Subject: Log splitter for our hire yards and farm customers

We need a towable electric hydraulic log splitter. Our customers work alone, often close to houses, where engine noise and fumes aren't wanted. We expect to sell 2,000 a year and can pay about 1,100 dollars for each, ready to use.

It has to take firewood up to 450 mm long and 300 mm across. Knotty pieces need at least 90 kN at the log, and straight-grained wood needs 60 kN. On wood that opens easily, the machine's own time should average no more than 8 s a log, loading left out. Halves that need another split should stay beside the work and not fall to the ground. Allow for 40 kg on each side.

Some logs won't split, and the machine will then stall at full force. Count on 20,000 such stalls in its life. The splitting movement must stop when the operator lets go of the control.

Power comes from a 115 V, 60 Hz outlet on a 20 A circuit, with an earthed three-pin socket. The machine works and stands outdoors, so the electrical parts need IP54.

It is towed on a 2 in ball, must pass a 1.2 m gate and must fit a storage bay 2 m long. Unhitched, it has to stand by itself. One person must be able to lift the coupler off the ball with no more than 400 N.

## Design

**What the wood and the outlet demand**

1. **Bore 76.2 mm at 262 bar.** The oil force is 4,560 mm² × 26.2 MPa = 119 kN. The log pushes back up to 100 mm above the beam, 156 mm above the cylinder's axis, so the slide rubs on its guides. With guide centres 335 mm apart and greased friction of 0.12, the log gets 119 / (1 + 2 × 0.12 × 156/335) = 107 kN. A 45 mm rod leaves 2,970 mm² for the return, which gives 78 kN of oil force and about 70 kN at the log.

2. **A two-stage pump, 4.2 + 1.0 cm³ a turn.** At 3,400 rpm both stages give 17.7 l/min. One pump of that size at 262 bar would need 7.7 kW, and the outlet supplies 2.3 kW. The 1.0 cm³ stage alone would take about 62 s for a full cycle. With two stages, the small one builds the pressure and needs 26.2 MPa × 3.4 l/min = 1.5 kW of oil power.

**Two logs from one cycle**

3. **A wedge with two edges between two end plates.** The 467 mm stroke takes 7.2 s forward and 4.7 s back. A wedge that cuts one way spends all 11.9 s on one log. To reach 8 s it would need 26 l/min from the same motor. Cutting both ways averages 6 s. The plates stand 737 mm apart, which leaves 527 mm between edge and teeth on either side. The wedge stops 60 mm short of the teeth.

4. **The rod stands still and the barrel carries the wedge.** The cylinder lies inside the beam, under the logs. A fixed barrel would need a separate slide in front of it. With 535 mm of guide length, the wedge at mid-slide and room for just 450 mm logs, the machine would still be about 1.95 m long, which all but fills the bay, and the slide is one more machined piece to pay for. Here the barrel is the slide. Oil enters through the fixed rod and a tube inside it, so no hose moves.

5. **Barrel from S355 tube, 114.3 × 25 mm.** Its sides are milled flat. At the 8.4 mm wall under the deck, hoop stress is 26.2 × 38.1 / 8.4 = 119 MPa. Eight nylon liners, each 200 mm long, sit in its corners. Acetal shims behind the lower four set the play.

6. **Wedge from 25 mm wear plate, 450 HB, 174 mm above the beam.** Its 230 mm foot is let into the barrel's spine and welded right through. The bevels end above the foot, so no knife edge lies in the highly stressed root.

**Carrying a push that acts above the beam**

7. **A hollow beam of two 8 mm sides, 116 × 154 mm.** They leave a 38 mm slot for the barrel's 34 mm spine. Away from the end plates, the top fibre bears 119 kN × 167 mm × 67 mm / 6.73 × 10⁶ mm⁴ + 41 = about 240 MPa. The steel is S355 in its cold-forming grade, because the bends have an inside radius of one thickness.

8. **Gussets and nose doublers.** Each 12 mm end plate leans on two 8 mm gussets, 116 mm long. At the front, an 8 mm doubler outside each wall carries the plate's pull into the beam. Stress near that weld is estimated at 280 to 320 MPa.

9. **A 27 mm anchor pin in 42CrMo4 holds the rod's eye.** The walls are doubled to 16 mm there and the eye's two cheeks are 15 mm thick, so bearing pressure is at most 119,000 / (2 × 27 × 15) = 147 MPa.

**Wheels, nose weight and oil**

10. **The oil tank is the axle.** A separate axle would add a weldment and its cost. The 200 × 100 × 4 mm tube is 700 mm long and fits between the tyres. It has 12.1 l of room for a 10 l fill. With 2 kN at each wheel over bumps, it bends at only 2,000 × 407 / 124,000 = about 7 MPa. Oil over the axle adds almost nothing to the nose weight.

11. **The power unit hangs behind the axle.** It offsets part of the weight of the beam's nose and the tongue. The tongue is a 50 mm tube for a bought 2 in coupler. A leg folds through 90° and is pinned both up and down.

**Letting go, and rain**

12. **A spring-centred, open-centre valve.** When the lever is released, the valve shuts both cylinder ports and the wedge stops.

13. **A gasketed box on the motor** holds the capacitor and a two-pole switch with overload trip. The earth core goes to the motor's frame.

14. **A 2 mm tray on each side** catches the halves. Two pressed beads stiffen it.

**How the pieces are made for 2,000 a year**

- Beam, gussets, brackets, shelf and cover are laser-cut and bent on a press brake, which needs no dedicated dies. Holes close to bends are drilled afterwards.
- End plates, ribs, doublers and tank ends are flat laser-cut plate, welded in jigs.
- The trays are punched and beaded on a turret press, then bent.
- The barrel is bored, milled, welded to the wedge with preheat, and then honed, so that the weld can't leave the bore distorted.
- The rod is heat-treated hollow C45. It is ground, welded to its eye with preheat, and hard chromed.
- Piston and gland are turned from ductile iron bar, each with its grooves and thread in one chucking.
- Liners are sawn from bevelled strip and milled. Shims are laser-cut.
- Only the electric box and its lid need moulds.
- Pump, motor, valve, hoses, wheels, bearings, coupler and chains are bought.

**Order of assembly**

1. Weld and coat the beam, tank, tongue and stand. Mask the liners' track.
2. Slide the oil tube into the rod, then fit gland and piston. Tighten the piston to 400 Nm and lock it with its set screw. Close the barrel with the gland.
3. Screw in liners and shims, lift the cylinder into the beam from below and fit the anchor pin.
4. Fit the bottom channel, choosing shims for 0.5 to 1 mm of play. Bolt on tank and tongue with it.
5. Add stand, coupler, chains and wheels.
6. Fit valve, power unit and hoses, then cover, lever and trays.
7. Fill with oil and cycle the wedge to purge the air.

**Check against the brief**

- **Logs 450 × 300 mm:** met. Logs up to 487 mm lie flat; longer ones ride up on the wedge's foot. The middle of a 300 mm log lies 150 mm up, within the wedge's 174 mm.
- **90 kN for knotty wood:** about 107 kN forward, to be tested. The return stroke doesn't reach it, so knotty logs go on the front side.
- **60 kN for straight grain:** about 107 kN forward and 70 kN back, to be tested.
- **8 s a log:** 6 s calculated at full flow, to be timed.
- **40 kg a side:** each tray is designed for 450 N (46 kg); to be tested, also for whether large halves stay on it.
- **20,000 stalls:** to be tested. A 320 MPa hot spot at the front weld, the highest estimate, gives 2 × 10⁶ × (100/320)³ = about 61,000. The rod's life isn't shown: it has to be worked out at up to 414 MPa for its weld, thread and oil hole.
- **Stops on release:** met by the valve's centre position.
- **20 A circuit:** the cord has an earthed three-pin plug, NEMA 5-20P. In running, 16.5 A rated is within the breaker but just over the 16 A that US wiring rules allow one plug-in machine. Missed at a stall, which draws some 21 A; the operator must let go within a second or two, as an overload trip acts slowly, if at all, so near its rating. Before release the pump needs a small stage under 1.0 × 16/21 = 0.76 cm³ and a large one that unloads sooner, both settled by measuring until no load draws over 16 A; hard wood then splits about a quarter slower.
- **IP54:** motor, switch and cable gland are bought to suit; the assembled box is to be tested.
- **No engine noise or fumes:** met by the electric motor.
- **2 in ball and standing alone:** met; the coupler is made for that ball, and the nose weight of about 270 N keeps the leg on the ground.
- **1.2 m gate:** met, 1,018 mm.
- **2 m bay:** met, 1,738 mm.
- **400 N at the coupler:** about 270 N with the wedge back. Some 24 kg of barrel and wedge moved 460 mm forward adds 80 N, and the oil in front of the piston about 10 N, so 360 N at worst; to be weighed.
- **1,100 dollars:** not costed; quotes for 2,000 a year have to settle it before release. The tank-axle, the barrel as slide, cut-and-bent plate and bought hydraulics serve it.

**Weak spots still open**

- The rod bends more as the liners wear. Its stress is estimated at up to 295 MPa when new and 486 MPa at 0.8 mm of wear, against a yield of 517 MPa. Liners must be changed at that limit. A hire yard can miss it, and the rod holds oil at 262 bar. Before release the barrel needs steel stops, shimmed with the liners, that land on the beam at 0.5 mm of wear. The rod then bears about 295 + (486 − 295) × 0.5/0.8 = 414 MPa, to be confirmed by strain gauge. The stops' length and slope have to be worked out together with the beam's 8 mm lips and its 6 mm bottom, as the barrel presses up at one end and down at the other. With the log at the top rib, each stop can take 106 / 2 × 178/335 = 28 kN, and with 1.5 to 2 mm of play by then the barrel tilts about 0.5 mm in 100 mm, so a flat stop would land on one edge and bend the lip or the bottom.
- A stall with the log touching only the top rib overloads the end plate, so logs must lie on the beam. Logs sawn askew touch there even so, and a plate that gives way can throw them. Before release, plates, gussets and welds must be sized for the full force at the top rib; the coupler has 40 N to spare for their weight.
- With a large log, the edge of the gussets' lower rear hole just reaches yield. Small spots in the front plate's weld and at the ends of the chip opening pass it. The hole must move or go, the weld must grow with the front plate, and the beam's bottom needs thicker plate or a narrower opening, all worked out for 20,000 stalls.
- In warm, damp weather the liners may rub on the beam's sides until they wear in. Their 0.5 mm of room a side has to be settled by measuring soaked liners.

The model still lacks the four changes needed before release: the pump's new stages, the barrel's steel stops, plates, gussets and welds sized for the full force at the top rib, and the changes at the gussets' hole and the chip opening.

design.py (build123d, millimetres) builds the pieces and their assembly, and ends with product, the parts list, where each made piece names the folder of its shop programs. Its other words: bodies: what moves as one, the first standing still; joins: how the copies of a body hold; joints: a tree, each at 0 in the pose drawn; after: joints that move first; holds_by: the pair that keeps a setting, or hand, or load; lifted: off the floor for this move; stops: copies that meet at the end of a range; cables: drawn only; order: each copy with the way it comes from, and how far; show: about six seconds of the product at work; comes_out: pulls right out; slack: loose by nature, but captive; bends: pressed aside as the other moves; carries: the load of its use; yearly: how many are made in a year; spec: the ratings, loads, sizes and flows of such a product. Part 1 of 3:

FILE: design.py
"""Towable two-way electric hydraulic log splitter: 76.2 bore, 467 stroke, 119 kN at 262 bar."""
from math import atan2, cos, degrees, hypot, asin, radians, sin, tan

from build123d import *


# x runs rearward from the nose of the beam's bottom, y across from its middle, z up from the tyres' tread.
# Beam
BEAM_L, BEAM_W, BEAM_H, BEAM_T, BEAM_TOP, BEAM_SLOT = 1200, 116, 154, 8, 631, 38
FRAME_T, NEST = 6, 0.5  # the lighter plates; room a side between coated parts that nest
TAIL = 80  # the tail's lower corner is cut off at 45 degrees
BOLT_X, BOLT_Z = (23, 88, 223, 423, 623, 823, 1023, 1083), 490
TONGUE_BOLT_X, TANK_BOLT_X = BOLT_X[:3], BOLT_X[5:7]
BOTTOM_L = 1105  # the channel that the lower liners run on
CHIP_X, CHIP_L, CHIP_W = 730, 260, 36  # chip opening in the bottom
ANCHOR_X, AXIS_Z, ANCHOR_D, ANCHOR_HOLE = 1147, 575, 27, 27.8
WALL_Y = BEAM_W / 2 - BEAM_T  # inside of the beam's walls
BOTTOM_Y = WALL_Y - NEST  # outside of the bottom's legs
CHEEK_Y = BOTTOM_Y - FRAME_T - NEST  # outside of the tongue's cheeks and the tank's brackets
M4_HOLE, M8_HOLE, M10_HOLE, M12_HOLE = 4.5, 9, 11, 13

# End plates
FRONT_X, REAR_X = 106, 843
PLATE_W, PLATE_H, PLATE_T = 124, 144, 12
RIB_L, RIB_ROOT, RIB_TIP, RIB_TEETH, RIB_Z = 114, 5, 9, 6, (32, 77, 122)
GUSSET_L, GUSSET_H, GUSSET_TOP, GUSSET_W, HEEL_H = 116, 121, 38, 113, 45
OVERHANG = PLATE_T + GUSSET_L + BEAM_T - FRONT_X
GUSSET_HOLES, GUSSET_HOLE = ((15, 30), (15, 100), (80, 30)), 12
DOUBLER_L, DOUBLER_TOP, DOUBLER_H, DOUBLER_TIP, DOUBLER_PROUD = 180, 90, 40, 14, 2  # a doubler outside each wall meets the front plate's corner and carries its pull in place of a thicker wall

# Trays
TRAY_X, TRAY_L, TRAY_T, TRAY_SLOPE, TRAY_FLAT, TRAY_R = 468, 400, 2, 15, 126, 17
TRAY_Y, TRAY_Z = 104, 635.5  # inner edge of the flat
TRAY_BOLTS, TRAY_EAR = (7, TRAY_FLAT), TRAY_R - 2 * TRAY_T
TRAY_LIPS = ((45, 14), (105, 14))  # angle and straight of the inner and the outer lip
BEAD_L, BEAD_W, BEAD_H, BEAD_AT = 312, 10, 4, (39, 89)
PAD_DX, PAD_Z, PAD_W, PAD_H, PAD_T, PAD_PITCH = 171, 580, 40, 64, 12, 34
BRACKET_T = 5

# Cylinder: the rod stands still and the barrel carries the wedge
BORE, BARREL_D, ROD_D, ROD_BORE, OIL_TUBE_D, OIL_BORE = 76.2, 114.3, 45, 20, 15, 10
STROKE, BACK = 467, 7  # BACK: the travel that is left behind the wedge as it stands
PISTON_X, PISTON_L, GLAND_L, GLAND_FLANGE, CAP_D, CAP_L, CAP_SPIGOT = 497, 44, 48, 8, 92, 20, 8
ROD_THREAD, ROD_THREAD_L, ROD_SPIGOT_D, ROD_SPIGOT_L, ROD_PORT, ROD_PORT_D = 36, 23, 24, 4, 7, 8
GLAND_THREAD = 80
EYE_X, EYE_L, EYE_W, EYE_SHOULDER, EYE_BELOW, FORK_R, FORK_T = 1070, 60, 50, 45, 44, 38, 15
EYE_TOP = BEAM_TOP - AXIS_Z  # the ports stand up through the slot, where a spanner reaches their adaptors
PORT_X, WORK_PORT_X = 1095, (1086, 1116)
TUBE_SEAT_L, LEAD_IN, PISTON_SEAT, PORT_DEPTH = 39, 20, 4, 15
BLOCK_BORES = ((ROD_SPIGOT_D, ROD_SPIGOT_L + 1), (LEAD_IN + 1, 23), (OIL_TUBE_D, TUBE_SEAT_L), (OIL_BORE, 51))  # diameter, depth
# The barrel is the slide too: its thick wall keeps the bore round under the wedge
FLAT_Y, DECK_H, SPINE_W, SPINE_H = 47.5, 46.5, 34, 54  # from the axis: sides and underside, top; the spine runs in the beam's slot
NOTCH_L, NOTCH_W, NOTCH_R = 58, 26, 8  # in the spine's nose
LINER_X, LINER_L, LINER_T, LINER_CHAMFER, LINER_PLAY, SHIM_T = (598, 933), 200, 8, 6, 0.5, 3  # four liners at each end, each twice as long as the slide is deep
LINER_SWELL = 1.2  # room at each end for nylon that is warm and damp
POCKET_Y, POCKET_Z, POCKET_R, FLOOR_R, POCKET_L = 27, 39.5, 10, 3, LINER_L + 2 * LINER_SWELL  # their pockets in the barrel's corners
LINER_SCREW_Y, LINER_SEAT, LINER_THREAD, LINER_PILOT = 10, 3, 10.5, 12.5  # a sunk M4 screw keeps each liner in
SLOT_L, SLOT_W, RECESS_W = 3, 5, 10  # it stands in a slot, so that the pocket's ends take the drag
CAP_GROOVE, ROD_GROOVE, SET_SCREW_L = 7, 10, 16  # weld grooves down to the spigots, which back them; the piston's locking screw
WEDGE_X, WEDGE_L, WEDGE_T, WEDGE_H, WEDGE_BEVEL, WEDGE_LAND = 701, 132, 25, 174, 26, 0.6
SOLE_L, SOLE_LAND, SOLE_GAP = 230, 3, 6  # the wedge's sole is let into the spine and bevelled for a weld right through
ROOT_H, ROOT_R, RUN_OUT_Z, RUN_OUT = 18, 20, 50, 40  # the bevels run out above a tapered foot, so that no knife edge lies in the root
CAP_X = PISTON_X - BACK - CAP_L
BARREL_X = CAP_X + CAP_L - CAP_SPIGOT
GLAND_X = PISTON_X + PISTON_L + STROKE - BACK
BARREL_L = GLAND_X + GLAND_L - GLAND_FLANGE - BARREL_X
ROD_X = PISTON_X + PISTON_L - ROD_THREAD_L
ROD_L = EYE_X + ROD_SPIGOT_L - ROD_X
OIL_TUBE_X = PISTON_X + PISTON_SEAT + 0.5
OIL_TUBE_L = EYE_X + TUBE_SEAT_L - 0.5 - OIL_TUBE_X
WEDGE_FOOT, SOLE_H, SOLE_BEVEL = AXIS_Z + DECK_H, SPINE_H - DECK_H, (WEDGE_T - SOLE_LAND) / 2
WEDGE_TALL = BEAM_TOP + WEDGE_H - WEDGE_FOOT
WEDGE_SLOPE = degrees(atan2((WEDGE_T - WEDGE_LAND) / 2, WEDGE_BEVEL))
LINER_W, BOTTOM_TOP = WALL_Y - LINER_PLAY - POCKET_Y, AXIS_Z - POCKET_Z - SHIM_T - LINER_T - 0.2
LINER_SECTION = [(0, 0), (LINER_W, 0), (LINER_W, LINER_T - LINER_CHAMFER), (LINER_W - LINER_CHAMFER, LINER_T), (0, LINER_T)]

# Valve, lever and cover
SPOOL_Z, VALVE_W, VALVE_BELOW = 704, 56, 29
LEVER_X, PIVOT_Z, LEVER_Z, LEVER_D, LEVER_L, LEVER_TILT, LEVER_STUD = 1026, 690, 750, 15, 192, 20, 16
LEVER_FLATS, LEVER_FLATS_Z, LEVER_FLATS_L = 13, 15, 12
COVER_X, COVER_TOP, COVER_T, COVER_SKIRT, COVER_NOSE = REAR_X + PLATE_T + 2, 755, 2, 640, 38
COVER_W = GUSSET_W + 2 * (NEST + COVER_T)
ARCH_X, ARCH_W, ARCH_TOP = 1098, 45, 743
COVER_FOOT_L, COVER_FOOT_H, COVER_BOLT_Y = 42, 11, 31
COVER_BOLT_X = BEAM_L - COVER_FOOT_L / 2

# Tank and axle
TANK_X, TANK_Y, TANK_TOP, TANK_W, TANK_H, TANK_L, TANK_T, TANK_R = 923, 18, 418, 100, 200, 700, 4, 10  # 12.1 l of room; the fill is 10 l
NECK_Y, NECK_D, NECK_BORE, NECK_H, NECK_THREAD = -173, 32, 24, 101, 30
SUCTION_Y, SUCTION_Z, DRAIN_Y, HOSE_Y = -232, 246, -150, 97
BOSS_L, BOSS_PROUD, FIT_UP = 14, 5, 0.6  # FIT_UP: room a side for the tube's tolerance, filled by the weld
SUCTION_BOSS, RETURN_BOSS, DRAIN_BOSS = (27, 36, 40), (22, 30, 34), (16, 24, 28)  # thread, spigot, collar
DROP_D, DROP_T, DROP_L, DROP_MITRE = 25, 1.5, 135, 45  # the return ends 70 under the lowest oil level and points away from the strainer
TYRE_R, TYRE_W, RIM_R, TRACK, LUGS = 204, 114, 115, 864, 30
JOURNAL, SHANK_D, COLLAR_D, CUP_D, BEARING_W = 25.4, 28, 31.75, 50.3, 14.2  # seats for L44643/L44610 bearings, a 1.25 in seal and a 1 in-14 nut
INNER_BEARING, OUTER_BEARING, COTTER_AT, SPINDLE_END = -49, 45, 60, 67  # outward from the tyre's middle
SPINDLE_ROOT, COLLAR_AT = -220, (TANK_L - TRACK) / 2

# Power unit
MOTOR_X, MOTOR_Y, MOTOR_Z, COWL_R, PUMP_BOLT = 1135, 5, 344, 87, 25.4  # 2 in square pump flange
FEET_DX, FEET_Y, FOOT_T = 70, (72, 172), 8
SHELF_Y, SHELF_W, SHELF_TOP, SHELF_T, SHELF_END = 123, 150, 258, 3, 1266
PUMP_X, INLET_Y, PUMP_H = 1122, -61, 90
BOX_X, BOX_Y, BOX_Z, BOX_L, BOX_W, BOX_H, LID_H, BOX_T, BOX_R = 1212, 139, 346, 154, 124, 37, 15, 2.5, 7
DRAFT, GASKET_T, GASKET_SET, GASKET_HOLE, LID_SEAT, LID_SLOPE, PILOT_DEPTH = 1, 1.5, 1.25, 3.5, 4, 8, 12
LID_Z = BOX_H + GASKET_SET
LID_SCREWS = [(x, y * (BOX_W / 2 - 5.5)) for x in (5.5 - BOX_L / 2, 0, BOX_L / 2 - 5.5) for y in (-1, 1)]
BOX_SCREWS = [(x, y) for x in (-20, 40) for y in (-42, 42)]
WINDOW, CAPACITOR_AT, CAPACITOR_D, CAPACITOR_L = (10, 0, 44, 60), (-50, -7, 25.5), 45, 85
SEAT_AT, SEAT_L, SEAT_W, FOAM_T = 11, 92, 100, 4  # the motor's seat for the box; the pad that holds the capacitor
GLAND_AT, SWITCH_AT, SWITCH_CUT = -20, 28, (28.5, 22)  # on the box's far wall

# Tongue and stand
TUBE, TUBE_T, TUBE_R, TONGUE_Z, TONGUE_X = 50, 3, 6, 426, -272  # takes a coupler with a 50 mm channel
COUPLER_BOLT_X, COUPLER_BOLT_Z, BALL_X = (-242, -161), 419, -427
CHANNEL_X, CHANNEL_L, CHANNEL_TOP, CHANNEL_H, CHANNEL_T = -125, 230, 453, 56, 5
CHANNEL_W, NOSE_T = 2 * (CHEEK_Y - FRAME_T), 10
LEG_X, PIVOT_X, STAND_Z, LOCK_NEAR, LOCK_FAR, FOOT_Z, FOOT_W = -68.5, -58.5, 413, 20, 45, 38, 100
LEG_REAR = LEG_X + TUBE / 2 - PIVOT_X  # from the pivot to the leg's rear face
LEG_L = CHANNEL_TOP - CHANNEL_T - FOOT_Z - FRAME_T
LEG_MITRE = 25  # the leg's high corner stops against the channel
SPACER_D, SPACER_L, SPARE_Z, LOCK_HOLE = 16, (CHANNEL_W - TUBE) / 2 - CHANNEL_T - NEST, 429, 80.5
TONGUE_L, CHAIN_WINDOW, STAND_HOLE = CHANNEL_X - TONGUE_X, (36, 40, 6), 10.5
LEG_HOLES = [(PIVOT_X - LEG_X + x, STAND_Z - FOOT_Z - FRAME_T + z) for x, z in ((0, 0), (-LOCK_NEAR, 0), (0, -LOCK_FAR))]
CHANNEL_HOLES = [*[(PIVOT_X + x - CHANNEL_X, STAND_Z - CHANNEL_TOP, STAND_HOLE) for x in (-LOCK_NEAR, 0, LOCK_FAR)],
                 *[(x - CHANNEL_X, SPARE_Z - CHANNEL_TOP, M10_HOLE) for x in (-104, -28, *TONGUE_BOLT_X[:2])]]
STOP_H = CHANNEL_TOP - CHANNEL_T - STAND_Z - LEG_REAR
LATCH_X, LATCH_Z, LATCH_OPEN = -335, 473, 100
LINK_D, LINK_PITCH, LINK_W = 8, 35, 29

# On its stand the machine leans nose down about the axle.
REACH, RISE = TANK_X - LEG_X + FOOT_W / 2, TYRE_R - FOOT_Z
LEAN = degrees(asin(TYRE_R / hypot(REACH, RISE)) - atan2(RISE, REACH))
POSE = Pos(TANK_X, 0, TYRE_R) * Rot(0, -LEAN, 0) * Pos(-TANK_X, 0, -TYRE_R)

# Turned outlines as (diameter, z), grooves as (root diameter, z, width)
BARREL_IN = [(BORE, 0), (BORE, BARREL_L - 30), (GLAND_THREAD - 2, BARREL_L - 27), (GLAND_THREAD, BARREL_L - 27), (GLAND_THREAD, BARREL_L)]
BARREL_RELIEF = (GLAND_THREAD + 0.4, BARREL_L - 27, 5)
CAP_OUT = [(CAP_D - 3, 0), (CAP_D, 1.5), (CAP_D, CAP_L - CAP_SPIGOT - CAP_GROOVE), (CAP_D - 2 * CAP_GROOVE, CAP_L - CAP_SPIGOT),
           (BORE - 0.2, CAP_L - CAP_SPIGOT), (BORE - 0.2, CAP_L - 1), (BORE - 2.2, CAP_L)]
CAP_RECESS = (40, 2)  # lets oil behind the piston when it lies on the cap
PISTON_OUT = [(BORE - 1.6, 0), (BORE - 0.6, 0.5), (BORE - 0.6, PISTON_L - 0.5), (BORE - 1.6, PISTON_L)]
PISTON_IN = [(OIL_BORE, 0), (OIL_BORE, PISTON_SEAT), (OIL_TUBE_D, PISTON_SEAT), (OIL_TUBE_D, 13.5), (OIL_TUBE_D + 1, 15), (ROD_BORE + 2, 18),  # the cone finds the oil tube
             (ROD_THREAD, 18), (ROD_THREAD, PISTON_L)]
PISTON_SEAL, WEAR_RINGS, PISTON_RELIEF = (63.5, 17, 10), [(BORE - 3.1, z, 8) for z in (4, 32)], (ROD_THREAD + 0.4, 18.5, 3.5)
SET_SCREW_AT = WEAR_RINGS[1][1] + WEAR_RINGS[1][2] / 2
PISTON_PCD, PISTON_PIN_D, PISTON_PIN_DEPTH = 50, 8, 8  # two holes in the piston's face take a pin spanner
GLAND_OUT = [(BORE - 1.1, 0), (BORE - 0.1, 1.5), (BORE - 0.1, 19), (GLAND_THREAD - 3, 19), (GLAND_THREAD, 20.5), (GLAND_THREAD, GLAND_L - GLAND_FLANGE),
             (88, GLAND_L - GLAND_FLANGE), (88, GLAND_L - 1), (86, GLAND_L)]
GLAND_IN = [(52, 0), (52, 12), (ROD_D + 1.1, 12), (ROD_D + 0.1, 13.5), (ROD_D + 0.1, GLAND_L)]
GLAND_RING, GLAND_RELIEF, ROD_SEAL = (BORE - 4.7, 4, 5.5), (GLAND_THREAD - 3, 36, 4), (55, 26, 7.5)
WIPER, WIPER_MOUTH = (53, 40, 5), (50.5, 45, 3)  # ISO 6195 housing, type A: the lip stands free in the mouth
GLAND_BACKUP, TUBE_BACKUP = 1.4, 1  # widths of the back-up rings
SPANNER_PCD, SPANNER_D, SPANNER_DEPTH = 68, 6, 6
ROD_OUT = [(ROD_THREAD - 3, 0), (ROD_THREAD, 1.5), (ROD_THREAD, ROD_THREAD_L), (ROD_D - 2, ROD_THREAD_L), (ROD_D, ROD_THREAD_L + 2.5),
           (ROD_D, ROD_L - ROD_SPIGOT_L - ROD_GROOVE), (ROD_D - 2 * ROD_GROOVE, ROD_L - ROD_SPIGOT_L), (ROD_SPIGOT_D - 0.2, ROD_L - ROD_SPIGOT_L), (ROD_SPIGOT_D - 0.2, ROD_L)]
ROD_RELIEF = (ROD_THREAD - 3, ROD_THREAD_L - 4, 4)
OIL_TUBE_END = [(OIL_TUBE_D - 1.1, 0), (OIL_TUBE_D - 0.08, 1.5), (OIL_TUBE_D - 0.08, 18), (OIL_TUBE_D, 19)]
OIL_TUBE_OUT = OIL_TUBE_END + [(d, OIL_TUBE_L - z) for d, z in OIL_TUBE_END[::-1]]
OIL_TUBE_RINGS = [(OIL_TUBE_D - 2.3, z, 4.2) for z in (2.5, OIL_TUBE_L - 6.7)]
ANCHOR_L, ANCHOR_HEAD, ANCHOR_AF, ANCHOR_WASHER, ANCHOR_NUT = 150, 17, 41, 4, 14  # ANCHOR_NUT: the height under its crown
ANCHOR_THREAD = ANCHOR_L - ANCHOR_WASHER - BEAM_W  # both walls bear on the plain shank
ANCHOR_OUT = [(ANCHOR_D - 4, -ANCHOR_L), (ANCHOR_D, 2 - ANCHOR_L), (ANCHOR_D, 0)]
ANCHOR_CROWN = [(50, ANCHOR_HEAD - 3), (ANCHOR_AF - 1, ANCHOR_HEAD)]
ANCHOR_COTTER, ANCHOR_SPLIT = 2 * ANCHOR_WASHER + BEAM_W + ANCHOR_NUT + 4, 5
SPINDLE_OUT = [(SHANK_D - 2, SPINDLE_ROOT), (SHANK_D, SPINDLE_ROOT + 1), (SHANK_D, COLLAR_AT), (COLLAR_D, COLLAR_AT), (COLLAR_D, INNER_BEARING - 0.5), (COLLAR_D - 1, INNER_BEARING),
               (JOURNAL - 0.02, INNER_BEARING), (JOURNAL - 0.02, SPINDLE_END - 1.5), (JOURNAL - 3, SPINDLE_END)]
LEVER_OUT = [(8, -LEVER_STUD), (10, 1 - LEVER_STUD), (10, 0), (LEVER_D, 0), (LEVER_D, LEVER_L), (10, LEVER_L), (10, LEVER_L + LEVER_STUD - 1), (8, LEVER_L + LEVER_STUD)]
LEVER_RELIEFS = [(7.8, -3, 3), (7.8, LEVER_L, 3)]
NECK_OUT = [(NECK_D, -6), (NECK_D, NECK_H - 14), (NECK_THREAD, NECK_H - 14), (NECK_THREAD, NECK_H - 1), (NECK_THREAD - 2, NECK_H)]
NECK_RELIEF = (NECK_THREAD - 2.2, NECK_H - 14, 3)


def boss_outline(thread, spigot, collar):
    return [(spigot - 1.3, BOSS_PROUD - BOSS_L), (spigot - 0.3, BOSS_PROUD - BOSS_L + 0.5), (spigot - 0.3, 0), (collar, 0), (collar, BOSS_PROUD)]


def outline(*corners):
    """A polygon through corners (x, y) or (x, y, radius)."""
    with BuildSketch() as shape:
        with BuildLine():
            Polyline([c[:2] for c in corners], close=True)
        make_face()
        for x, y, r in (c for c in corners if len(c) > 2):
            fillet(shape.vertices().sort_by_distance((x, y, 0))[0], r)
    return shape.sketch


def plate(shape, t, *holes):
    """A flat plate on z = 0 with round holes (x, y, diameter)."""
    with BuildPart() as part:
        with BuildSketch():
            add(shape)
            for x, y, d in holes:
                with Locations((x, y)):
                    Circle(d / 2, mode=Mode.SUBTRACT)
        extrude(amount=t, dir=(0, 0, 1))
    return part.part


def block(w, h, t, r=0):
    """A block on z = 0 with upright corners of radius r."""
    with BuildPart() as part:
        with BuildSketch():
            RectangleRounded(w, h, r) if r else Rectangle(w, h)
        extrude(amount=t)
    return part.part


def channel(w, h, t):
    """Section of an inverted U with its back on y = 0, bent to an inside radius of t."""
    with BuildSketch() as section:
        add(outline((-w / 2, -h), (w / 2, -h), (w / 2, 0, 2 * t), (-w / 2, 0, 2 * t)))
        add(outline((t - w / 2, -h), (w / 2 - t, -h), (w / 2 - t, -t, t), (t - w / 2, -t, t)), mode=Mode.SUBTRACT)
    return section.sketch


def box_section(w, h, t, r):
    with BuildSketch() as section:
        RectangleRounded(w, h, r)
        RectangleRounded(w - 2 * t, h - 2 * t, r - t, mode=Mode.SUBTRACT)
    return section.sketch


def turned(outside, inside=0, grooves=(), recesses=()):
    """A round piece along z; inside is an outline or a plain bore, grooves lie outside and recesses inside."""
    if not isinstance(inside, list):
        inside = [(inside, outside[0][1]), (inside, outside[-1][1])]
    with BuildPart() as part:
        with BuildSketch(Plane.XZ):
            add(outline(*[(d / 2, z) for d, z in outside + inside[::-1]]))
            for cuts, side in ((grooves, Align.MIN), (recesses, Align.MAX)):
                for d, z, w in cuts:
                    with Locations((d / 2, z)):
                        Rectangle(50, w, align=(side, Align.MIN), mode=Mode.SUBTRACT)
        revolve(axis=Axis.Z)
    return part.part


def ring(bore, d, h, z=0):
    return turned([(d, z), (d, z + h)], bore)


def hexagon(af, h, z=0, bore=0):
    """A hexagon with its corners chamfered at 30 degrees."""
    with BuildPart() as part:
        with BuildSketch(Plane.XY.offset(z)):
            RegularPolygon(af / 2, 6, major_radius=False)
        extrude(amount=h)
        add(turned([(af - 0.2, z), (1.2 * af, z + 0.06 * af), (1.2 * af, z + h - 0.06 * af), (af - 0.2, z + h)], bore), mode=Mode.INTERSECT)
    return part.part

def across(x, y, z):
    """A place on a side face, with its z pointing away from the machine's middle."""
    return Location((x, y, z), (-90 if y > 0 else 90, 0, 0))


def upright(x, y, z, t):
    """Stands a plate of thickness t on edge, along the beam, with its outer face at y."""
    return Location((x, y if y > 0 else y + t, z), (90, 0, 0))


def along(x, y=0, z=AXIS_Z):
    """A place with its z pointing rearward."""
    return Plane((x, y, z), x_dir=(0, 1, 0), z_dir=(1, 0, 0)).location


# ---- Beam
def half_channel(w, h, side):
    """What lies of a channel on one side of the slot."""
    with BuildSketch() as section:
        add(channel(w, h, BEAM_T))
        with Locations((side * (BEAM_SLOT + w) / 2, 0)):
            Rectangle(w, 2 * h, mode=Mode.INTERSECT)
    return section.sketch

def make_beam_side(side):
    with BuildPart() as part:
        with BuildSketch(Plane.YZ.offset(-OVERHANG)):
            add(half_channel(BEAM_W, BEAM_H, side))
        extrude(amount=OVERHANG + BEAM_L)
        with BuildSketch(Plane.XZ):
            add(outline((-OVERHANG, 0), (-OVERHANG, -BEAM_H, 10), (BEAM_L - TAIL, -BEAM_H, 20), (BEAM_L, TAIL - BEAM_H, 30), (BEAM_L, 0)))
            with Locations([(x, BOLT_Z - BEAM_TOP) for x in BOLT_X]):
                Circle(M12_HOLE / 2, mode=Mode.SUBTRACT)
            with Locations((ANCHOR_X, AXIS_Z - BEAM_TOP)):
                Circle(ANCHOR_HOLE / 2, mode=Mode.SUBTRACT)
        extrude(amount=BEAM_W, both=True, mode=Mode.INTERSECT)
        with Locations((COVER_BOLT_X, side * COVER_BOLT_Y)):
            Hole(M8_HOLE / 2, BEAM_T)
    return part.part


def make_doubler():
    # Thickens the wall round the anchor pin
    end, low = BEAM_L - ANCHOR_X - 7, -44
    return plate(outline((-45, low, 6), (end - 30, low, 15), (end, low + 30, 20), (end, 38, 8), (-45, 38, 6)), BEAM_T, (0, 0, ANCHOR_HOLE))


def make_nose_doubler():
    """Both ends taper down the wall, out of the beam's top fibre."""
    half = [(DOUBLER_L / 2, -DOUBLER_H, 6), (DOUBLER_L / 2, DOUBLER_TIP - DOUBLER_H, 6), (DOUBLER_TOP / 2, 0, 30)]
    return plate(outline(*half, *[(-x, *rest) for x, *rest in half[::-1]]), BEAM_T)


def make_beam_bottom():
    with BuildPart() as part:
        with BuildSketch(Plane.YZ):
            add(channel(2 * BOTTOM_Y, BOTTOM_TOP - BEAM_TOP + BEAM_H, FRAME_T))
        extrude(amount=BOTTOM_L)
        with Locations([across(x, 0, BOLT_Z - BOTTOM_TOP) for x in BOLT_X]):
            Hole(M12_HOLE / 2)
        with BuildSketch(Pos(CHIP_X, 0)):
            SlotOverall(CHIP_L, CHIP_W)
        extrude(amount=-FRAME_T, mode=Mode.SUBTRACT)
    return part.part


def make_end_plate():
    return plate(RectangleRounded(PLATE_W, PLATE_H, 10), PLATE_T)


def make_rib():
    teeth = [(RIB_TIP if i % 2 else RIB_ROOT, RIB_L * (i / (2 * RIB_TEETH) - 0.5)) for i in range(2 * RIB_TEETH + 1)]
    return plate(outline((0, -RIB_L / 2), *teeth, (0, RIB_L / 2)), FRAME_T)


def make_gusset(side):
    """Stands over the beam's wall, with its foot turned in on the lip."""
    with BuildPart() as part:
        with BuildSketch(Plane.YZ):
            add(half_channel(GUSSET_W, GUSSET_H, -side), rotation=180)
        extrude(amount=-GUSSET_L)
        with BuildSketch(Plane.XZ):
            add(outline((0, 0), (0, GUSSET_H), (-GUSSET_TOP, GUSSET_H), (-GUSSET_L, HEEL_H), (-GUSSET_L, 0)))
        extrude(amount=GUSSET_W, both=True, mode=Mode.INTERSECT)
        with Locations([across(-x, 0, z) for x, z in GUSSET_HOLES]):
            Hole(GUSSET_HOLE / 2)
        with Locations(across(-41, 0, 69)):
            Hole(10)
    return part.part


def make_cap_plate():
    w, d = (GUSSET_W - BEAM_T) / 2, GUSSET_TOP - 1
    return plate(outline((0, -w), (0, w), (-d, w, 8), (-d, -w, 8)), PLATE_T)


def make_heel_plate():
    return plate(RectangleRounded(GUSSET_W - BEAM_T, HEEL_H, 4), BEAM_T)


def make_tray_pad():
    return plate(RectangleRounded(PAD_W, PAD_H, 8), PAD_T, (0, -PAD_PITCH / 2, 10), (0, PAD_PITCH / 2, 10))  # tapped M10


# ---- Trays
TRAY_SEAT = Pos(0, TRAY_Y, TRAY_Z) * Rot(TRAY_SLOPE, 0, 0)
BRACKET_Y, ARM_DX = BEAM_W / 2 + PAD_T, TRAY_L / 2 - TRAY_T - BRACKET_T


def make_tray():
    half = TRAY_L / 2
    with BuildPart() as part:
        Box(TRAY_L - 4 * TRAY_T, TRAY_FLAT, TRAY_T, align=(Align.CENTER, Align.MIN, Align.MAX))
        for y, way, (angle, straight) in zip((0, TRAY_FLAT), (1, -1), TRAY_LIPS):  # rolled lips
            edge = part.faces().filter_by(Plane.XZ).sort_by_distance((0, y, 0))[0]
            axis = Axis((0, y, -TRAY_R), (way, 0, 0))
            revolve(edge, axis, angle)
            extrude(edge.rotate(axis, angle), straight)
        with BuildSketch(Plane.XZ):  # end flanges
            add(channel(TRAY_L, TRAY_R, TRAY_T))
        extrude(amount=-TRAY_FLAT)
        with BuildSketch(*[Plane.YZ.offset(x) for x in (-half, half - TRAY_T)]):
            with Locations((TRAY_FLAT / 2, -TRAY_R)):
                SlotCenterToCenter(TRAY_FLAT, 2 * TRAY_EAR)
        extrude(amount=TRAY_T)
        with Locations([along(0, y, -TRAY_R) for y in TRAY_BOLTS]):
            Hole(M10_HOLE / 2)
        for drop, mode in ((0, Mode.ADD), (TRAY_T, Mode.SUBTRACT)):  # two raised beads
            with BuildSketch(Plane.XY.offset(-drop)):
                with Locations([(0, y) for y in BEAD_AT]):
                    SlotOverall(BEAD_L + 2 * BEAD_H, BEAD_W + 2 * BEAD_H)
            extrude(amount=BEAD_H, taper=45, mode=mode)
    return part.part


def make_tray_bracket(side):
    """The arm's inner face lies on x = 0; side 1 holds a tray's +x end."""
    t, low, high = BRACKET_T, PAD_Z - PAD_H / 2, PAD_Z + PAD_H / 2
    foot, root = ARM_DX - PAD_DX + PAD_W / 2, BRACKET_Y + 2 * t
    on_tray = lambda y, z: tuple((TRAY_SEAT * Pos(0, y, z)).position)[1:]
    r = TRAY_EAR - 1
    tip, top, under = TRAY_FLAT + r, r - TRAY_R, -r - TRAY_R
    arm = outline((root, low), (root + 24, low, 12), (*on_tray(22, under - 10), 8), (*on_tray(tip, under), r - 1), (*on_tray(tip, top), r - 1),
                  (*on_tray(-6, top), 10), (root + 18, high, 3), (root, high))
    with BuildPart() as part:
        with BuildSketch(Plane.XY.offset(low)):
            add(outline((-foot, BRACKET_Y), (t, BRACKET_Y, 2 * t), (t, root + 1), (0, root + 1), (0, BRACKET_Y + t, t), (-foot, BRACKET_Y + t)))
        extrude(amount=PAD_H, dir=(0, 0, 1))
        fillet(part.faces().sort_by(Axis.X)[0].edges().filter_by(Axis.Y), 6)
        add(along(0, 0, 0) * plate(arm, t, *[(*on_tray(y, -TRAY_R), M10_HOLE) for y in TRAY_BOLTS]))
        with Locations([across(PAD_DX - ARM_DX, 0, PAD_Z + k * PAD_PITCH / 2) for k in (-1, 1)]):
            Hole(M10_HOLE / 2)
        if side < 0:
            mirror(about=Plane.YZ, mode=Mode.REPLACE)
    return part.part


# ---- Cylinder and wedge
def pocket():
    """The room for a liner; its floor is rounded into the pressure wall."""
    with BuildPart() as room:
        with BuildSketch():
            RectangleRounded(POCKET_L, FLAT_Y, POCKET_R, align=(Align.CENTER, Align.MIN))
        extrude(amount=2 * LINER_T)
        fillet(room.faces().sort_by(Axis.Z)[0].edges(), FLOOR_R)
    return room.part


def make_barrel():
    half = [(FLAT_Y, -FLAT_Y), (FLAT_Y, DECK_H), (SPINE_W / 2, DECK_H), (SPINE_W / 2, SPINE_H)]
    with BuildPart() as part:
        add(turned([(BARREL_D, 0), (BARREL_D, BARREL_L)], BARREL_IN, recesses=[BARREL_RELIEF]))
        with BuildSketch():  # four flats and the spine
            add(outline(*half, *[(-x, y) for x, y in half[::-1]]))
        extrude(amount=BARREL_L, dir=(0, 0, 1), mode=Mode.INTERSECT)
        with BuildSketch(Plane.ZX.offset(DECK_H)):  # the notch, and the wedge's seat
            RectangleRounded(2 * NOTCH_L, NOTCH_W, NOTCH_R)
            with Locations((WEDGE_X - BARREL_X, 0)):
                Rectangle(SOLE_L + 2 * SOLE_GAP, SPINE_W)
        extrude(amount=SOLE_H, mode=Mode.SUBTRACT)
        with Locations([along(BARREL_X).inverse() * place for place in POCKETS]):
            add(pocket(), mode=Mode.SUBTRACT)
        with Locations(LINER_TAPS):  # tapped M4
            Hole(2, LINER_THREAD)
            Hole(1.65, LINER_PILOT)
    return part.part


def make_barrel_cap():
    with BuildPart() as part:
        add(turned(CAP_OUT))
        with Locations((0, 0, CAP_L)):
            Hole(CAP_RECESS[0] / 2, CAP_RECESS[1])
    return part.part


def make_piston():
    with BuildPart() as part:
        add(turned(PISTON_OUT, PISTON_IN, [PISTON_SEAL, *WEAR_RINGS], [PISTON_RELIEF]))
        with Locations(across(0, BORE / 2, SET_SCREW_AT)):  # tapped M6, under the rear wear ring
            Hole(3, BORE / 2)
        with Locations(FLIP), PolarLocations(PISTON_PCD / 2, 2):
            Hole(PISTON_PIN_D / 2, PISTON_PIN_DEPTH)
    return part.part


def make_gland():
    with BuildPart() as part:
        add(turned(GLAND_OUT, GLAND_IN, [GLAND_RING, GLAND_RELIEF], [ROD_SEAL, WIPER, WIPER_MOUTH]))
        with Locations((0, 0, GLAND_L)), PolarLocations(SPANNER_PCD / 2, 2):
            Hole(SPANNER_D / 2, SPANNER_DEPTH)
    return part.part


def make_rod():
    with BuildPart() as part:
        add(turned(ROD_OUT, ROD_BORE, [ROD_RELIEF]))
        with Locations(across(0, 0, ROD_THREAD_L + ROD_PORT)):  # feeds the ring side of the piston
            Hole(ROD_PORT_D / 2)
    return part.part


def make_oil_tube():
    return turned(OIL_TUBE_OUT, OIL_BORE, OIL_TUBE_RINGS)


def make_port_block():
    """The front port opens round the oil tube, the rear port into it."""
    with BuildPart() as part:
        with Locations((0, 0, -EYE_BELOW)):
            for w, top in ((EYE_W, EYE_SHOULDER), (SPINE_W, EYE_TOP)):
                Box(EYE_L, w, top + EYE_BELOW, align=(Align.MIN, Align.CENTER, Align.MIN))
        with Locations(along(0, 0, 0)):
            for d, depth in BLOCK_BORES:
                Hole(d / 2, depth)
        with Locations(along(BLOCK_BORES[1][1], 0, 0)):  # finds the tube and leads its O-ring in
            add(turned([(LEAD_IN, 0), (0.1, LEAD_IN / 2 / tan(radians(30)))]), mode=Mode.SUBTRACT)
        with Locations([(x - EYE_X, 0, EYE_TOP) for x in WORK_PORT_X]):
            Hole(9, PORT_DEPTH)  # M18 x 1.5 ports, ISO 9974
            Hole(8.25, PORT_DEPTH + 3)
            Hole(OIL_BORE / 2, EYE_TOP)
    return part.part


def make_fork_cheek():
    front = EYE_X + 8 - ANCHOR_X
    with BuildSketch() as shape:
        add(outline((front, -FORK_R, 4), (0, -FORK_R), (0, FORK_R), (front, FORK_R, 4)))
        Circle(FORK_R)
    return plate(shape.sketch, FORK_T, (0, 0, ANCHOR_HOLE))


def make_anchor_pin():
    with BuildPart() as part:
        add(turned(ANCHOR_OUT))
        with BuildSketch():
            RegularPolygon(ANCHOR_AF / 2, 6, major_radius=False)
        extrude(amount=ANCHOR_HEAD)
        add(turned([(50, -ANCHOR_L), *ANCHOR_CROWN]), mode=Mode.INTERSECT)
        with Locations(across(0, 0, -ANCHOR_COTTER)):
            Hole(ANCHOR_SPLIT / 2)
    return part.part


def make_liner():
    """Origin on its back, in the middle of its inner edge; the chamfer clears the beam's bend."""
    with BuildPart() as part:
        with BuildSketch(Plane.YZ):
            add(outline(*LINER_SECTION))
        extrude(amount=LINER_L / 2, both=True)
        fillet(part.faces().sort_by(Axis.Y)[0].edges().filter_by(Axis.Z), POCKET_R)
        for w, z in ((SLOT_W, 0), (RECESS_W, LINER_SEAT)):
            with BuildSketch(Pos(0, LINER_SCREW_Y, z)):
                SlotCenterToCenter(SLOT_L, w)
            extrude(amount=LINER_T, mode=Mode.SUBTRACT)
    return part.part


def make_top_liner():
    """No shim lifts it over the radius of the pocket's floor, so its back is chamfered."""
    with BuildPart() as part:
        add(make_liner())
        chamfer(part.faces().sort_by(Axis.Z)[0].outer_wire().edges().sort_by(Axis.Y)[:-1], FLOOR_R)
    return part.part


def make_shim():
    # Lies on the flat of the pocket's floor; picked from sheets of 2 to 4 so that the ram has 0.5 to 1 of play
    x, r = LINER_L / 2 - FLOOR_R, POCKET_R - FLOOR_R
    with BuildSketch() as shape:
        add(outline((-x, FLOOR_R, r), (x, FLOOR_R, r), (x, LINER_W, 2), (-x, LINER_W, 2)))
        with Locations((0, LINER_SCREW_Y)):
            SlotCenterToCenter(SLOT_L, SLOT_W, mode=Mode.SUBTRACT)
    return plate(shape.sketch, SHIM_T)


def make_wedge_blank():
    half = [(SOLE_L / 2, 0), (SOLE_L / 2, SOLE_H), (WEDGE_L / 2, ROOT_H, ROOT_R), (WEDGE_L / 2, WEDGE_TALL)]
    return Pos(0, 0, -WEDGE_T / 2) * plate(outline(*half, *[(-x, *rest) for x, *rest in half[::-1]]), WEDGE_T)


def make_wedge():
    heels = [Rot(0, turn, 0) * Location((k * (WEDGE_L / 2 - WEDGE_BEVEL), RUN_OUT_Z - RUN_OUT, WEDGE_T / 2), (0, k * WEDGE_SLOPE, 0)) for turn in (0, 180) for k in SIDES]
    with BuildPart() as part:
        add(make_wedge_blank())
        with BuildSketch(Plane.YZ):  # weld grooves
            for k in SIDES:
                add(outline((0, k * SOLE_LAND / 2), (SOLE_BEVEL, k * WEDGE_T / 2), (0, k * WEDGE_T / 2)))
        extrude(amount=SOLE_L, both=True, mode=Mode.SUBTRACT)
        with BuildSketch(*[Plane(heel * along(0, 0, 0)) for heel in heels]):  # both edges are bevelled from both sides, and thicken into the foot
            RectangleRounded(2 * WEDGE_TALL, 3 * RUN_OUT, RUN_OUT, align=Align.MIN)
        extrude(amount=SOLE_L / 2, both=True, mode=Mode.SUBTRACT)
    return part.part


# ---- Lever and cover
def make_lever():
    with BuildPart() as part:
        add(turned(LEVER_OUT, grooves=LEVER_RELIEFS))
        with Locations((0, 0, LEVER_FLATS_Z)), GridLocations(0, LEVER_FLATS + 4, 1, 2):  # spanner flats
            Box(LEVER_D, 4, LEVER_FLATS_L, mode=Mode.SUBTRACT)
    return part.part


def make_valve_cover():
    t, h, tab = COVER_T, COVER_TOP - BEAM_TOP, BEAM_L - COVER_FOOT_L
    skirt, arch, nose = COVER_SKIRT - BEAM_TOP, ARCH_W / 2, COVER_X + COVER_NOSE
    with BuildPart() as part:
        with BuildSketch(Plane.YZ.offset(COVER_X)):
            with Locations((0, h)):
                add(channel(COVER_W, h, t))
        extrude(amount=BEAM_L - COVER_X)
        with BuildSketch(Plane.XZ):
            add(outline((COVER_X, skirt, 8), (ARCH_X - arch, skirt, 20), (ARCH_X - arch, ARCH_TOP - BEAM_TOP, arch - 0.5), (ARCH_X + arch, ARCH_TOP - BEAM_TOP, arch - 0.5),
                        (ARCH_X + arch, skirt - 3, 8), (tab - 4, skirt - 3), (tab - 4, skirt + 5, 1.9), (tab, skirt + 5, 1.9), (tab, COVER_FOOT_H), (BEAM_L, COVER_FOOT_H),
                        (BEAM_L, h), (nose, h), (nose, h - 10, 1.9), (nose - 4, h - 10, 1.9), (nose - 4, h - 6), (COVER_X, h - 6, 10)))
            with Locations([(REAR_X + PLATE_T + x, z) for x, z in GUSSET_HOLES[:2]]):
                Circle(M10_HOLE / 2, mode=Mode.SUBTRACT)
        extrude(amount=COVER_W, both=True, mode=Mode.INTERSECT)
        with BuildSketch(Pos(LEVER_X - 4, 0, h)):
            SlotOverall(86, 20)
        extrude(amount=-t, mode=Mode.SUBTRACT)
    return part.part


def make_cover_foot():
    # The brake can't turn feet in under so deep a cover, so they are welded on
    t, wall, toe = COVER_T, COVER_W / 2, COVER_BOLT_Y - M8_HOLE
    with BuildPart() as part:
        with BuildSketch(Plane.YZ):
            add(outline((toe, 0), (wall, 0, 2 * t), (wall, COVER_FOOT_H), (wall - t, COVER_FOOT_H), (wall - t, t, t), (toe, t)))
        extrude(amount=COVER_FOOT_L / 2, both=True)
        fillet(part.faces().sort_by(Axis.Y)[0].edges().filter_by(Axis.Z), 5)
        with BuildSketch(Pos(0, COVER_BOLT_Y)):
            SlotOverall(16, M8_HOLE)
        extrude(amount=t, mode=Mode.SUBTRACT)
    return part.part

# ---- Tank, axle and motor shelf
TANK_Z = TANK_TOP - TANK_H / 2
NECK_SEAT = Pos(0, NECK_Y - TANK_Y, TANK_H / 2)
RETURN_SEAT = Pos(0, HOSE_Y - TANK_Y, TANK_H / 2)

SUCTION_SEAT = along(TANK_W / 2, SUCTION_Y - TANK_Y, SUCTION_Z - TANK_Z)
DRAIN_SEAT = Location((0, DRAIN_Y - TANK_Y, -TANK_H / 2), (180, 0, 0))
TANK_PORTS = [(NECK_SEAT, NECK_D + 0.3), (RETURN_SEAT, RETURN_BOSS[1]), (SUCTION_SEAT, SUCTION_BOSS[1]), (DRAIN_SEAT, DRAIN_BOSS[1])]


def make_tank_tube():
    with BuildPart() as part:
        with BuildSketch(Plane.XZ):
            add(box_section(TANK_W, TANK_H, TANK_T, TANK_R))
        extrude(amount=TANK_L / 2, both=True)
        for seat, d in TANK_PORTS:
            with Locations(seat):
                Hole(d / 2, 2 * TANK_T)
    return part.part


def make_tank_end():
    inset = TANK_T + FIT_UP
    return plate(RectangleRounded(TANK_W - 2 * inset, TANK_H - 2 * inset, TANK_R - TANK_T), TANK_T)


def make_tank_bracket():
    w, top, hole = TANK_W / 2, BOLT_Z - TANK_TOP + 14, TANK_BOLT_X[1] - TANK_X
    half = [(w + FIT_UP, 0, TANK_R), (w + FIT_UP, -16), (w + 5, -16), (hole + 16, 48, 15), (hole + 16, top, 12)]
    return plate(outline(*half, *[(-x, *rest) for x, *rest in half[::-1]]), FRAME_T, *[(k * hole, BOLT_Z - TANK_TOP, M12_HOLE) for k in (-1, 1)])


def make_filler_neck():
    return turned(NECK_OUT, NECK_BORE, [NECK_RELIEF])


def make_boss(sizes):
    return turned(boss_outline(*sizes), sizes[0])


def make_drop_tube():
    with BuildPart() as part:
        add(ring(DROP_D - 2 * DROP_T, DROP_D, DROP_L + DROP_D))
        split(bisect_by=Plane(Location((0, 0, DROP_L), (0, DROP_MITRE, 0))), keep=Keep.BOTTOM)
    return part.part


def make_spindle():
    with BuildPart() as part:
        add(turned(SPINDLE_OUT))
        with Locations(across(0, 0, COTTER_AT)):
            Hole(2)
    return part.part


def make_motor_shelf():
    """Origin on its top, at the tank's rear wall; the flanges reach under the tank."""
    t, end, under = SHELF_T, SHELF_END - TANK_X - TANK_W / 2, TANK_TOP - TANK_H - SHELF_TOP
    flat, motor = end - 2 * t, MOTOR_X - TANK_X - TANK_W / 2
    with BuildPart() as part:
        with BuildSketch(Plane.YZ.offset(-20)):
            add(channel(SHELF_W, 80, t))
        extrude(amount=flat + 20)
        with BuildSketch(Plane.XZ):
            add(outline((0, 0), (0, under, TANK_R), (-19, under), (-19, -78, 5), (30, -78), (flat, -34, 14), (flat, 0)))
            with Locations((flat - 36, -24)):
                Circle(4.5, mode=Mode.SUBTRACT)
        extrude(amount=SHELF_W, both=True, mode=Mode.INTERSECT)
        with BuildSketch(Plane.XZ):  # end lip
            add(outline((flat - 1, 0), (end, 0, 2 * t), (end, -36), (end - t, -36), (end - t, -t, t), (flat - 1, -t)))
        extrude(amount=SHELF_W / 2 - 12, both=True)
        fillet(part.edges().filter_by(Axis.X).filter_by(lambda e: e.center().X > flat and e.center().Z < -35), 10)
        with Locations(along(end, -36, -17)):
            Hole(4, t)
        with BuildSketch():
            with Locations([(motor + k * FEET_DX, y - SHELF_Y) for k in (-1, 1) for y in FEET_Y]):
                Circle(M8_HOLE / 2)
            with Locations((end - 20, 0)), GridLocations(0, 80, 1, 2):
                SlotOverall(24, M8_HOLE, rotation=90)
        extrude(amount=-t, mode=Mode.SUBTRACT)
    return part.part


# ---- Tongue and stand
def make_tongue_tube():
    with BuildPart() as part:
        with BuildSketch(Plane.YZ):
            add(box_section(TUBE, TUBE, TUBE_T, TUBE_R))
        extrude(amount=TONGUE_L)
        with Locations([across(x - TONGUE_X, 0, COUPLER_BOLT_Z - TONGUE_Z) for x in COUPLER_BOLT_X]):
            Hole(M12_HOLE / 2)
        with BuildSketch(Pos(COUPLER_BOLT_X[0] - TONGUE_X, 0)):  # the chains pass up to the front bolt
            RectangleRounded(*CHAIN_WINDOW)
        extrude(amount=-TUBE, mode=Mode.SUBTRACT)
    return part.part


def make_tongue_channel():
    with BuildPart() as part:
        with BuildSketch(Plane.YZ):
            add(channel(CHANNEL_W, CHANNEL_H, CHANNEL_T))
        extrude(amount=CHANNEL_L)
        for x, z, d in CHANNEL_HOLES:
            with Locations(across(x, 0, z)):
                Hole(d / 2)
    return part.part


def make_tongue_nose():
    # Stands in the channel's mouth and carries the tube's sides and floor
    w, h = CHANNEL_W / 2 - CHANNEL_T - NEST, CHANNEL_H - CHANNEL_T
    return plate(outline((-w, -h, 2), (w, -h, 2), (w, 0, CHANNEL_T), (-w, 0, CHANNEL_T)), NOSE_T)


def make_stand_stop():
    # The folded leg lies against it
    return plate(RectangleRounded(TUBE + 4, STOP_H, 1), CHANNEL_T)


def make_tongue_cheek():
    low, top, end = 403, BOLT_Z + 14, TONGUE_BOLT_X[2] + 20
    shape = outline((0, low, 5), (end - 66, low, 50), (end, low + 68, 20), (end, top, 12), (0, top, 10))
    return plate(shape, FRAME_T, *[(x, BOLT_Z, M12_HOLE) for x in TONGUE_BOLT_X], *[(x, SPARE_Z, M10_HOLE) for x in TONGUE_BOLT_X[:2]])


def make_leg():
    with BuildPart() as part:
        with BuildSketch():
            add(box_section(TUBE, TUBE, TUBE_T, TUBE_R))
        extrude(amount=LEG_L)
        split(bisect_by=Plane(Location((-TUBE / 2, 0, LEG_L), (0, LEG_MITRE, 0))), keep=Keep.BOTTOM)
        with Locations([across(x, 0, z) for x, z in LEG_HOLES]):
            Hole(STAND_HOLE / 2)
    return part.part


def make_foot():
    return plate(RectangleRounded(FOOT_W, FOOT_W, 10), FRAME_T, (0, 0, 8))  # the hole drains the leg


def make_spacer():
    # Centres the leg in the channel
    return ring(STAND_HOLE, SPACER_D, SPACER_L)


# ---- Electric box: x along the motor, y up, z away from it
def box_wall(y):
    """A place on the far wall's outside, with its z pointing out."""
    return Location((BOX_L / 2, y, BOX_H), (0, 90 + DRAFT, 0)) * Pos(15, 0, 0)


def round_screws(r):
    """Patches that lie r round each lid screw and run out over the edge."""
    with BuildSketch() as patches:
        for x, y in LID_SCREWS:
            with Locations((x + 6 * (x > 0) - 6 * (x < 0), y + (6 if y > 0 else -6))):
                RectangleRounded(2 * r + (12 if x else 0), 2 * r + 12, r - 0.5)
    return patches.sketch


def box_room(inset=0):
    """The opening at the rim, scalloped round the lid screws."""
    with BuildSketch() as room:
        walls = Rectangle(BOX_L - 2 * BOX_T - 2 * inset, BOX_W - 2 * BOX_T - 2 * inset).wire()
        add(round_screws(5.3 + inset), mode=Mode.SUBTRACT)
        fillet(room.vertices().filter_by(lambda v: walls.distance_to(v) < 0.01), 2)
    return room.sketch


def cradle():
    """Two ribs on the floor, hollowed for the capacitor, and a stop at each of its ends."""
    x, y, middle = CAPACITOR_AT
    with BuildPart() as ribs:
        with BuildSketch(Plane.XY.offset(BOX_T)):
            with Locations((x, y)), GridLocations(0, 44, 1, 2):
                Rectangle(CAPACITOR_D - 4, 2)
            with Locations((x, y)), GridLocations(0, CAPACITOR_L + 3, 1, 2):
                Rectangle(16, 2)
        extrude(amount=10, taper=DRAFT)
        with Locations(across(x, y, middle)):
            Cylinder(CAPACITOR_D / 2, CAPACITOR_L, mode=Mode.SUBTRACT)
    return ribs.part


def box_outside():
    with BuildPart() as part:
        with BuildSketch(Plane.XY.offset(BOX_H)):
            RectangleRounded(BOX_L, BOX_W, BOX_R)
        extrude(amount=-BOX_H, taper=DRAFT)
        with BuildSketch():  # the screw bosses are cored from behind
            with Locations(LID_SCREWS):
                Circle(2.8)
        extrude(amount=BOX_H - PILOT_DEPTH - BOX_T, taper=DRAFT, mode=Mode.SUBTRACT)
    return part.part


def make_box():
    with BuildPart() as part:
        add(box_outside())
        with BuildSketch(Plane.XY.offset(BOX_H)):
            add(box_room())
        extrude(amount=BOX_T - BOX_H, taper=DRAFT, mode=Mode.SUBTRACT)
        fillet(part.edges().filter_by_position(Axis.Z, BOX_T - 0.1, BOX_T + 0.1), 1)
        add(cradle())
        with BuildSketch(Plane.XY.offset(BOX_H)):
            with Locations(LID_SCREWS):
                Circle(1.45)
        extrude(amount=-PILOT_DEPTH, taper=DRAFT / 2, mode=Mode.SUBTRACT)
        with BuildSketch():
            with Locations(WINDOW[:2]):
                RectangleRounded(*WINDOW[2:], 4)
            with Locations(BOX_SCREWS):
                Circle(M4_HOLE / 2)
        extrude(amount=BOX_T, mode=Mode.SUBTRACT)
        add(box_ports(), mode=Mode.SUBTRACT)
    return part.part


def box_ports():
    """Holes for an M20 gland and for the switch."""
    with BuildPart() as ports:
        with BuildSketch(box_wall(GLAND_AT)):
            Circle(10.1)
        with BuildSketch(box_wall(SWITCH_AT)):
            Rectangle(*SWITCH_CUT, rotation=90)
        extrude(amount=-BOX_T)
    return ports.part


def make_gasket():
    with BuildSketch() as shape:
        RectangleRounded(BOX_L, BOX_W, BOX_R)
        add(box_room(1), mode=Mode.SUBTRACT)
    return plate(shape.sketch, GASKET_T, *[(x, y, GASKET_HOLE) for x, y in LID_SCREWS])


def make_base_gasket():
    # Seals the window and the screws between box and motor
    with BuildSketch() as shape:
        with Locations((SEAT_AT, 0)):
            RectangleRounded(SEAT_L, SEAT_W, 4)
        with Locations(WINDOW[:2]):
            RectangleRounded(*WINDOW[2:], 4, mode=Mode.SUBTRACT)
    return plate(shape.sketch, GASKET_T, *[(x, y, M4_HOLE) for x, y in BOX_SCREWS])


def lid_roof(inset=0):
    """The lid slopes off along its two rows of screws."""
    low, high = BOX_W / 2 + 1 - inset, BOX_W / 2 - LID_SLOPE - inset
    return along(-BOX_L, 0, LID_Z) * plate(outline((-low, 0), (low, 0), (high, LID_H), (-high, LID_H)), 2 * BOX_L)


def lid_outside():
    with BuildPart() as part:
        with BuildSketch(Plane.XY.offset(LID_Z)):
            RectangleRounded(BOX_L, BOX_W, BOX_R)
        extrude(amount=LID_H, taper=DRAFT)
        add(lid_roof(), mode=Mode.INTERSECT)
        with BuildSketch(Plane.XY.offset(LID_Z + LID_H)):  # the screws sit in notches
            add(round_screws(3.7))
        extrude(amount=LID_SEAT - LID_H, taper=DRAFT, mode=Mode.SUBTRACT)
    return part.part


def make_lid():
    with BuildPart() as part:
        with BuildSketch(-Plane.XY.offset(LID_Z)):
            add(box_room())
        room = extrude(amount=BOX_T - LID_H, taper=DRAFT, mode=Mode.PRIVATE)
        add(lid_outside())
        add(room & lid_roof(3), mode=Mode.SUBTRACT)
        with BuildSketch(Plane.XY.offset(LID_Z)):
            with Locations(LID_SCREWS):
                Circle(2.1)
        extrude(amount=LID_SEAT, taper=DRAFT, mode=Mode.SUBTRACT)
    return part.part


# ---- Bought parts
SCREWS = {8: (13, 5.3, 6.8, 9.2), 10: (16, 6.4, 8.4, 11.4), 12: (18, 7.5, 10.8, 14.4)}  # across flats, head, nut, nut with its collar
WASHERS = {8: (8.4, 16, 1.6), 10: (10.5, 20, 2), 12: (13, 24, 2.5)}
SPRING_WASHERS = {4: (4.1, 7.6, 0.9), 8: (8.1, 14.8, 2), 10: (10.2, 18.1, 2.2)}
SEALS = {16: (16.7, 24, 1.5), 18: (18.7, 26, 1.5), 22: (22.7, 30, 2), 27: (27.7, 36, 2)}
NOSE, HOSE_D, HOSE_BORE, HOSE_STOP = 24, 21, 12, 40  # an adaptor's height; how far from its nose the hose begins


def united(*shapes):
    with BuildPart() as part:
        add(shapes)
    return part.part


def pipe(path, d, bore=0):
    with BuildPart() as part:
        with BuildSketch(Plane(path @ 0, z_dir=path % 0)):
            Circle(d / 2)
            if bore:
                Circle(bore / 2, mode=Mode.SUBTRACT)
        sweep(path=path)
    return part.part


def make_bolt(d, length):
    return united(turned([(d - 1.2, -length), (d, 0.6 - length), (d, 0)]), hexagon(*SCREWS[d][:2]))


def make_lock_nut(d):
    af, _, nut, top = SCREWS[d]
    return united(hexagon(af, nut, bore=d), turned([(0.94 * af, nut), (0.8 * af, top)], d))


def make_pan_screw(d, length, head, high, point):
    with BuildPart() as part:
        add(turned([(point[0], -length), (d, point[1] - length), (d, 0), (head, 0), (head, 0.45 * high), (0.62 * head, high)]))
        with Locations((0, 0, high)), PolarLocations(0, 2, angular_range=180):
            Box(0.5 * head, 0.8, high, mode=Mode.SUBTRACT)
    return part.part


def make_split_pin(d, grip):
    """Fitted and opened, through so much metal."""
    leg = [(2 * d, 0, -grip / 2 - 0.4 * d), (d / 4, 0, -grip / 2 - 0.4 * d), (d / 4, 0, grip / 2 + 0.15 * d), (0.68 * d, 0, grip / 2 + 0.8 * d)]
    return pipe(FilletPolyline(*leg, (0, 0, grip / 2 + 1.5 * d), *[(-x, y, z) for x, y, z in leg[::-1]], radius=d / 3), 0.45 * d)


def make_wiper():
    (d, _, h), tip = WIPER, WIPER[2] + WIPER_MOUTH[2]
    return turned([(d, 0), (d, h), (WIPER_MOUTH[0] - 0.5, h), (ROD_D + 1, tip)], [(ROD_D + 1.4, 0), (ROD_D + 1.4, h - 1), (ROD_D - 1.2, tip - 1), (ROD_D - 1.2, tip)])
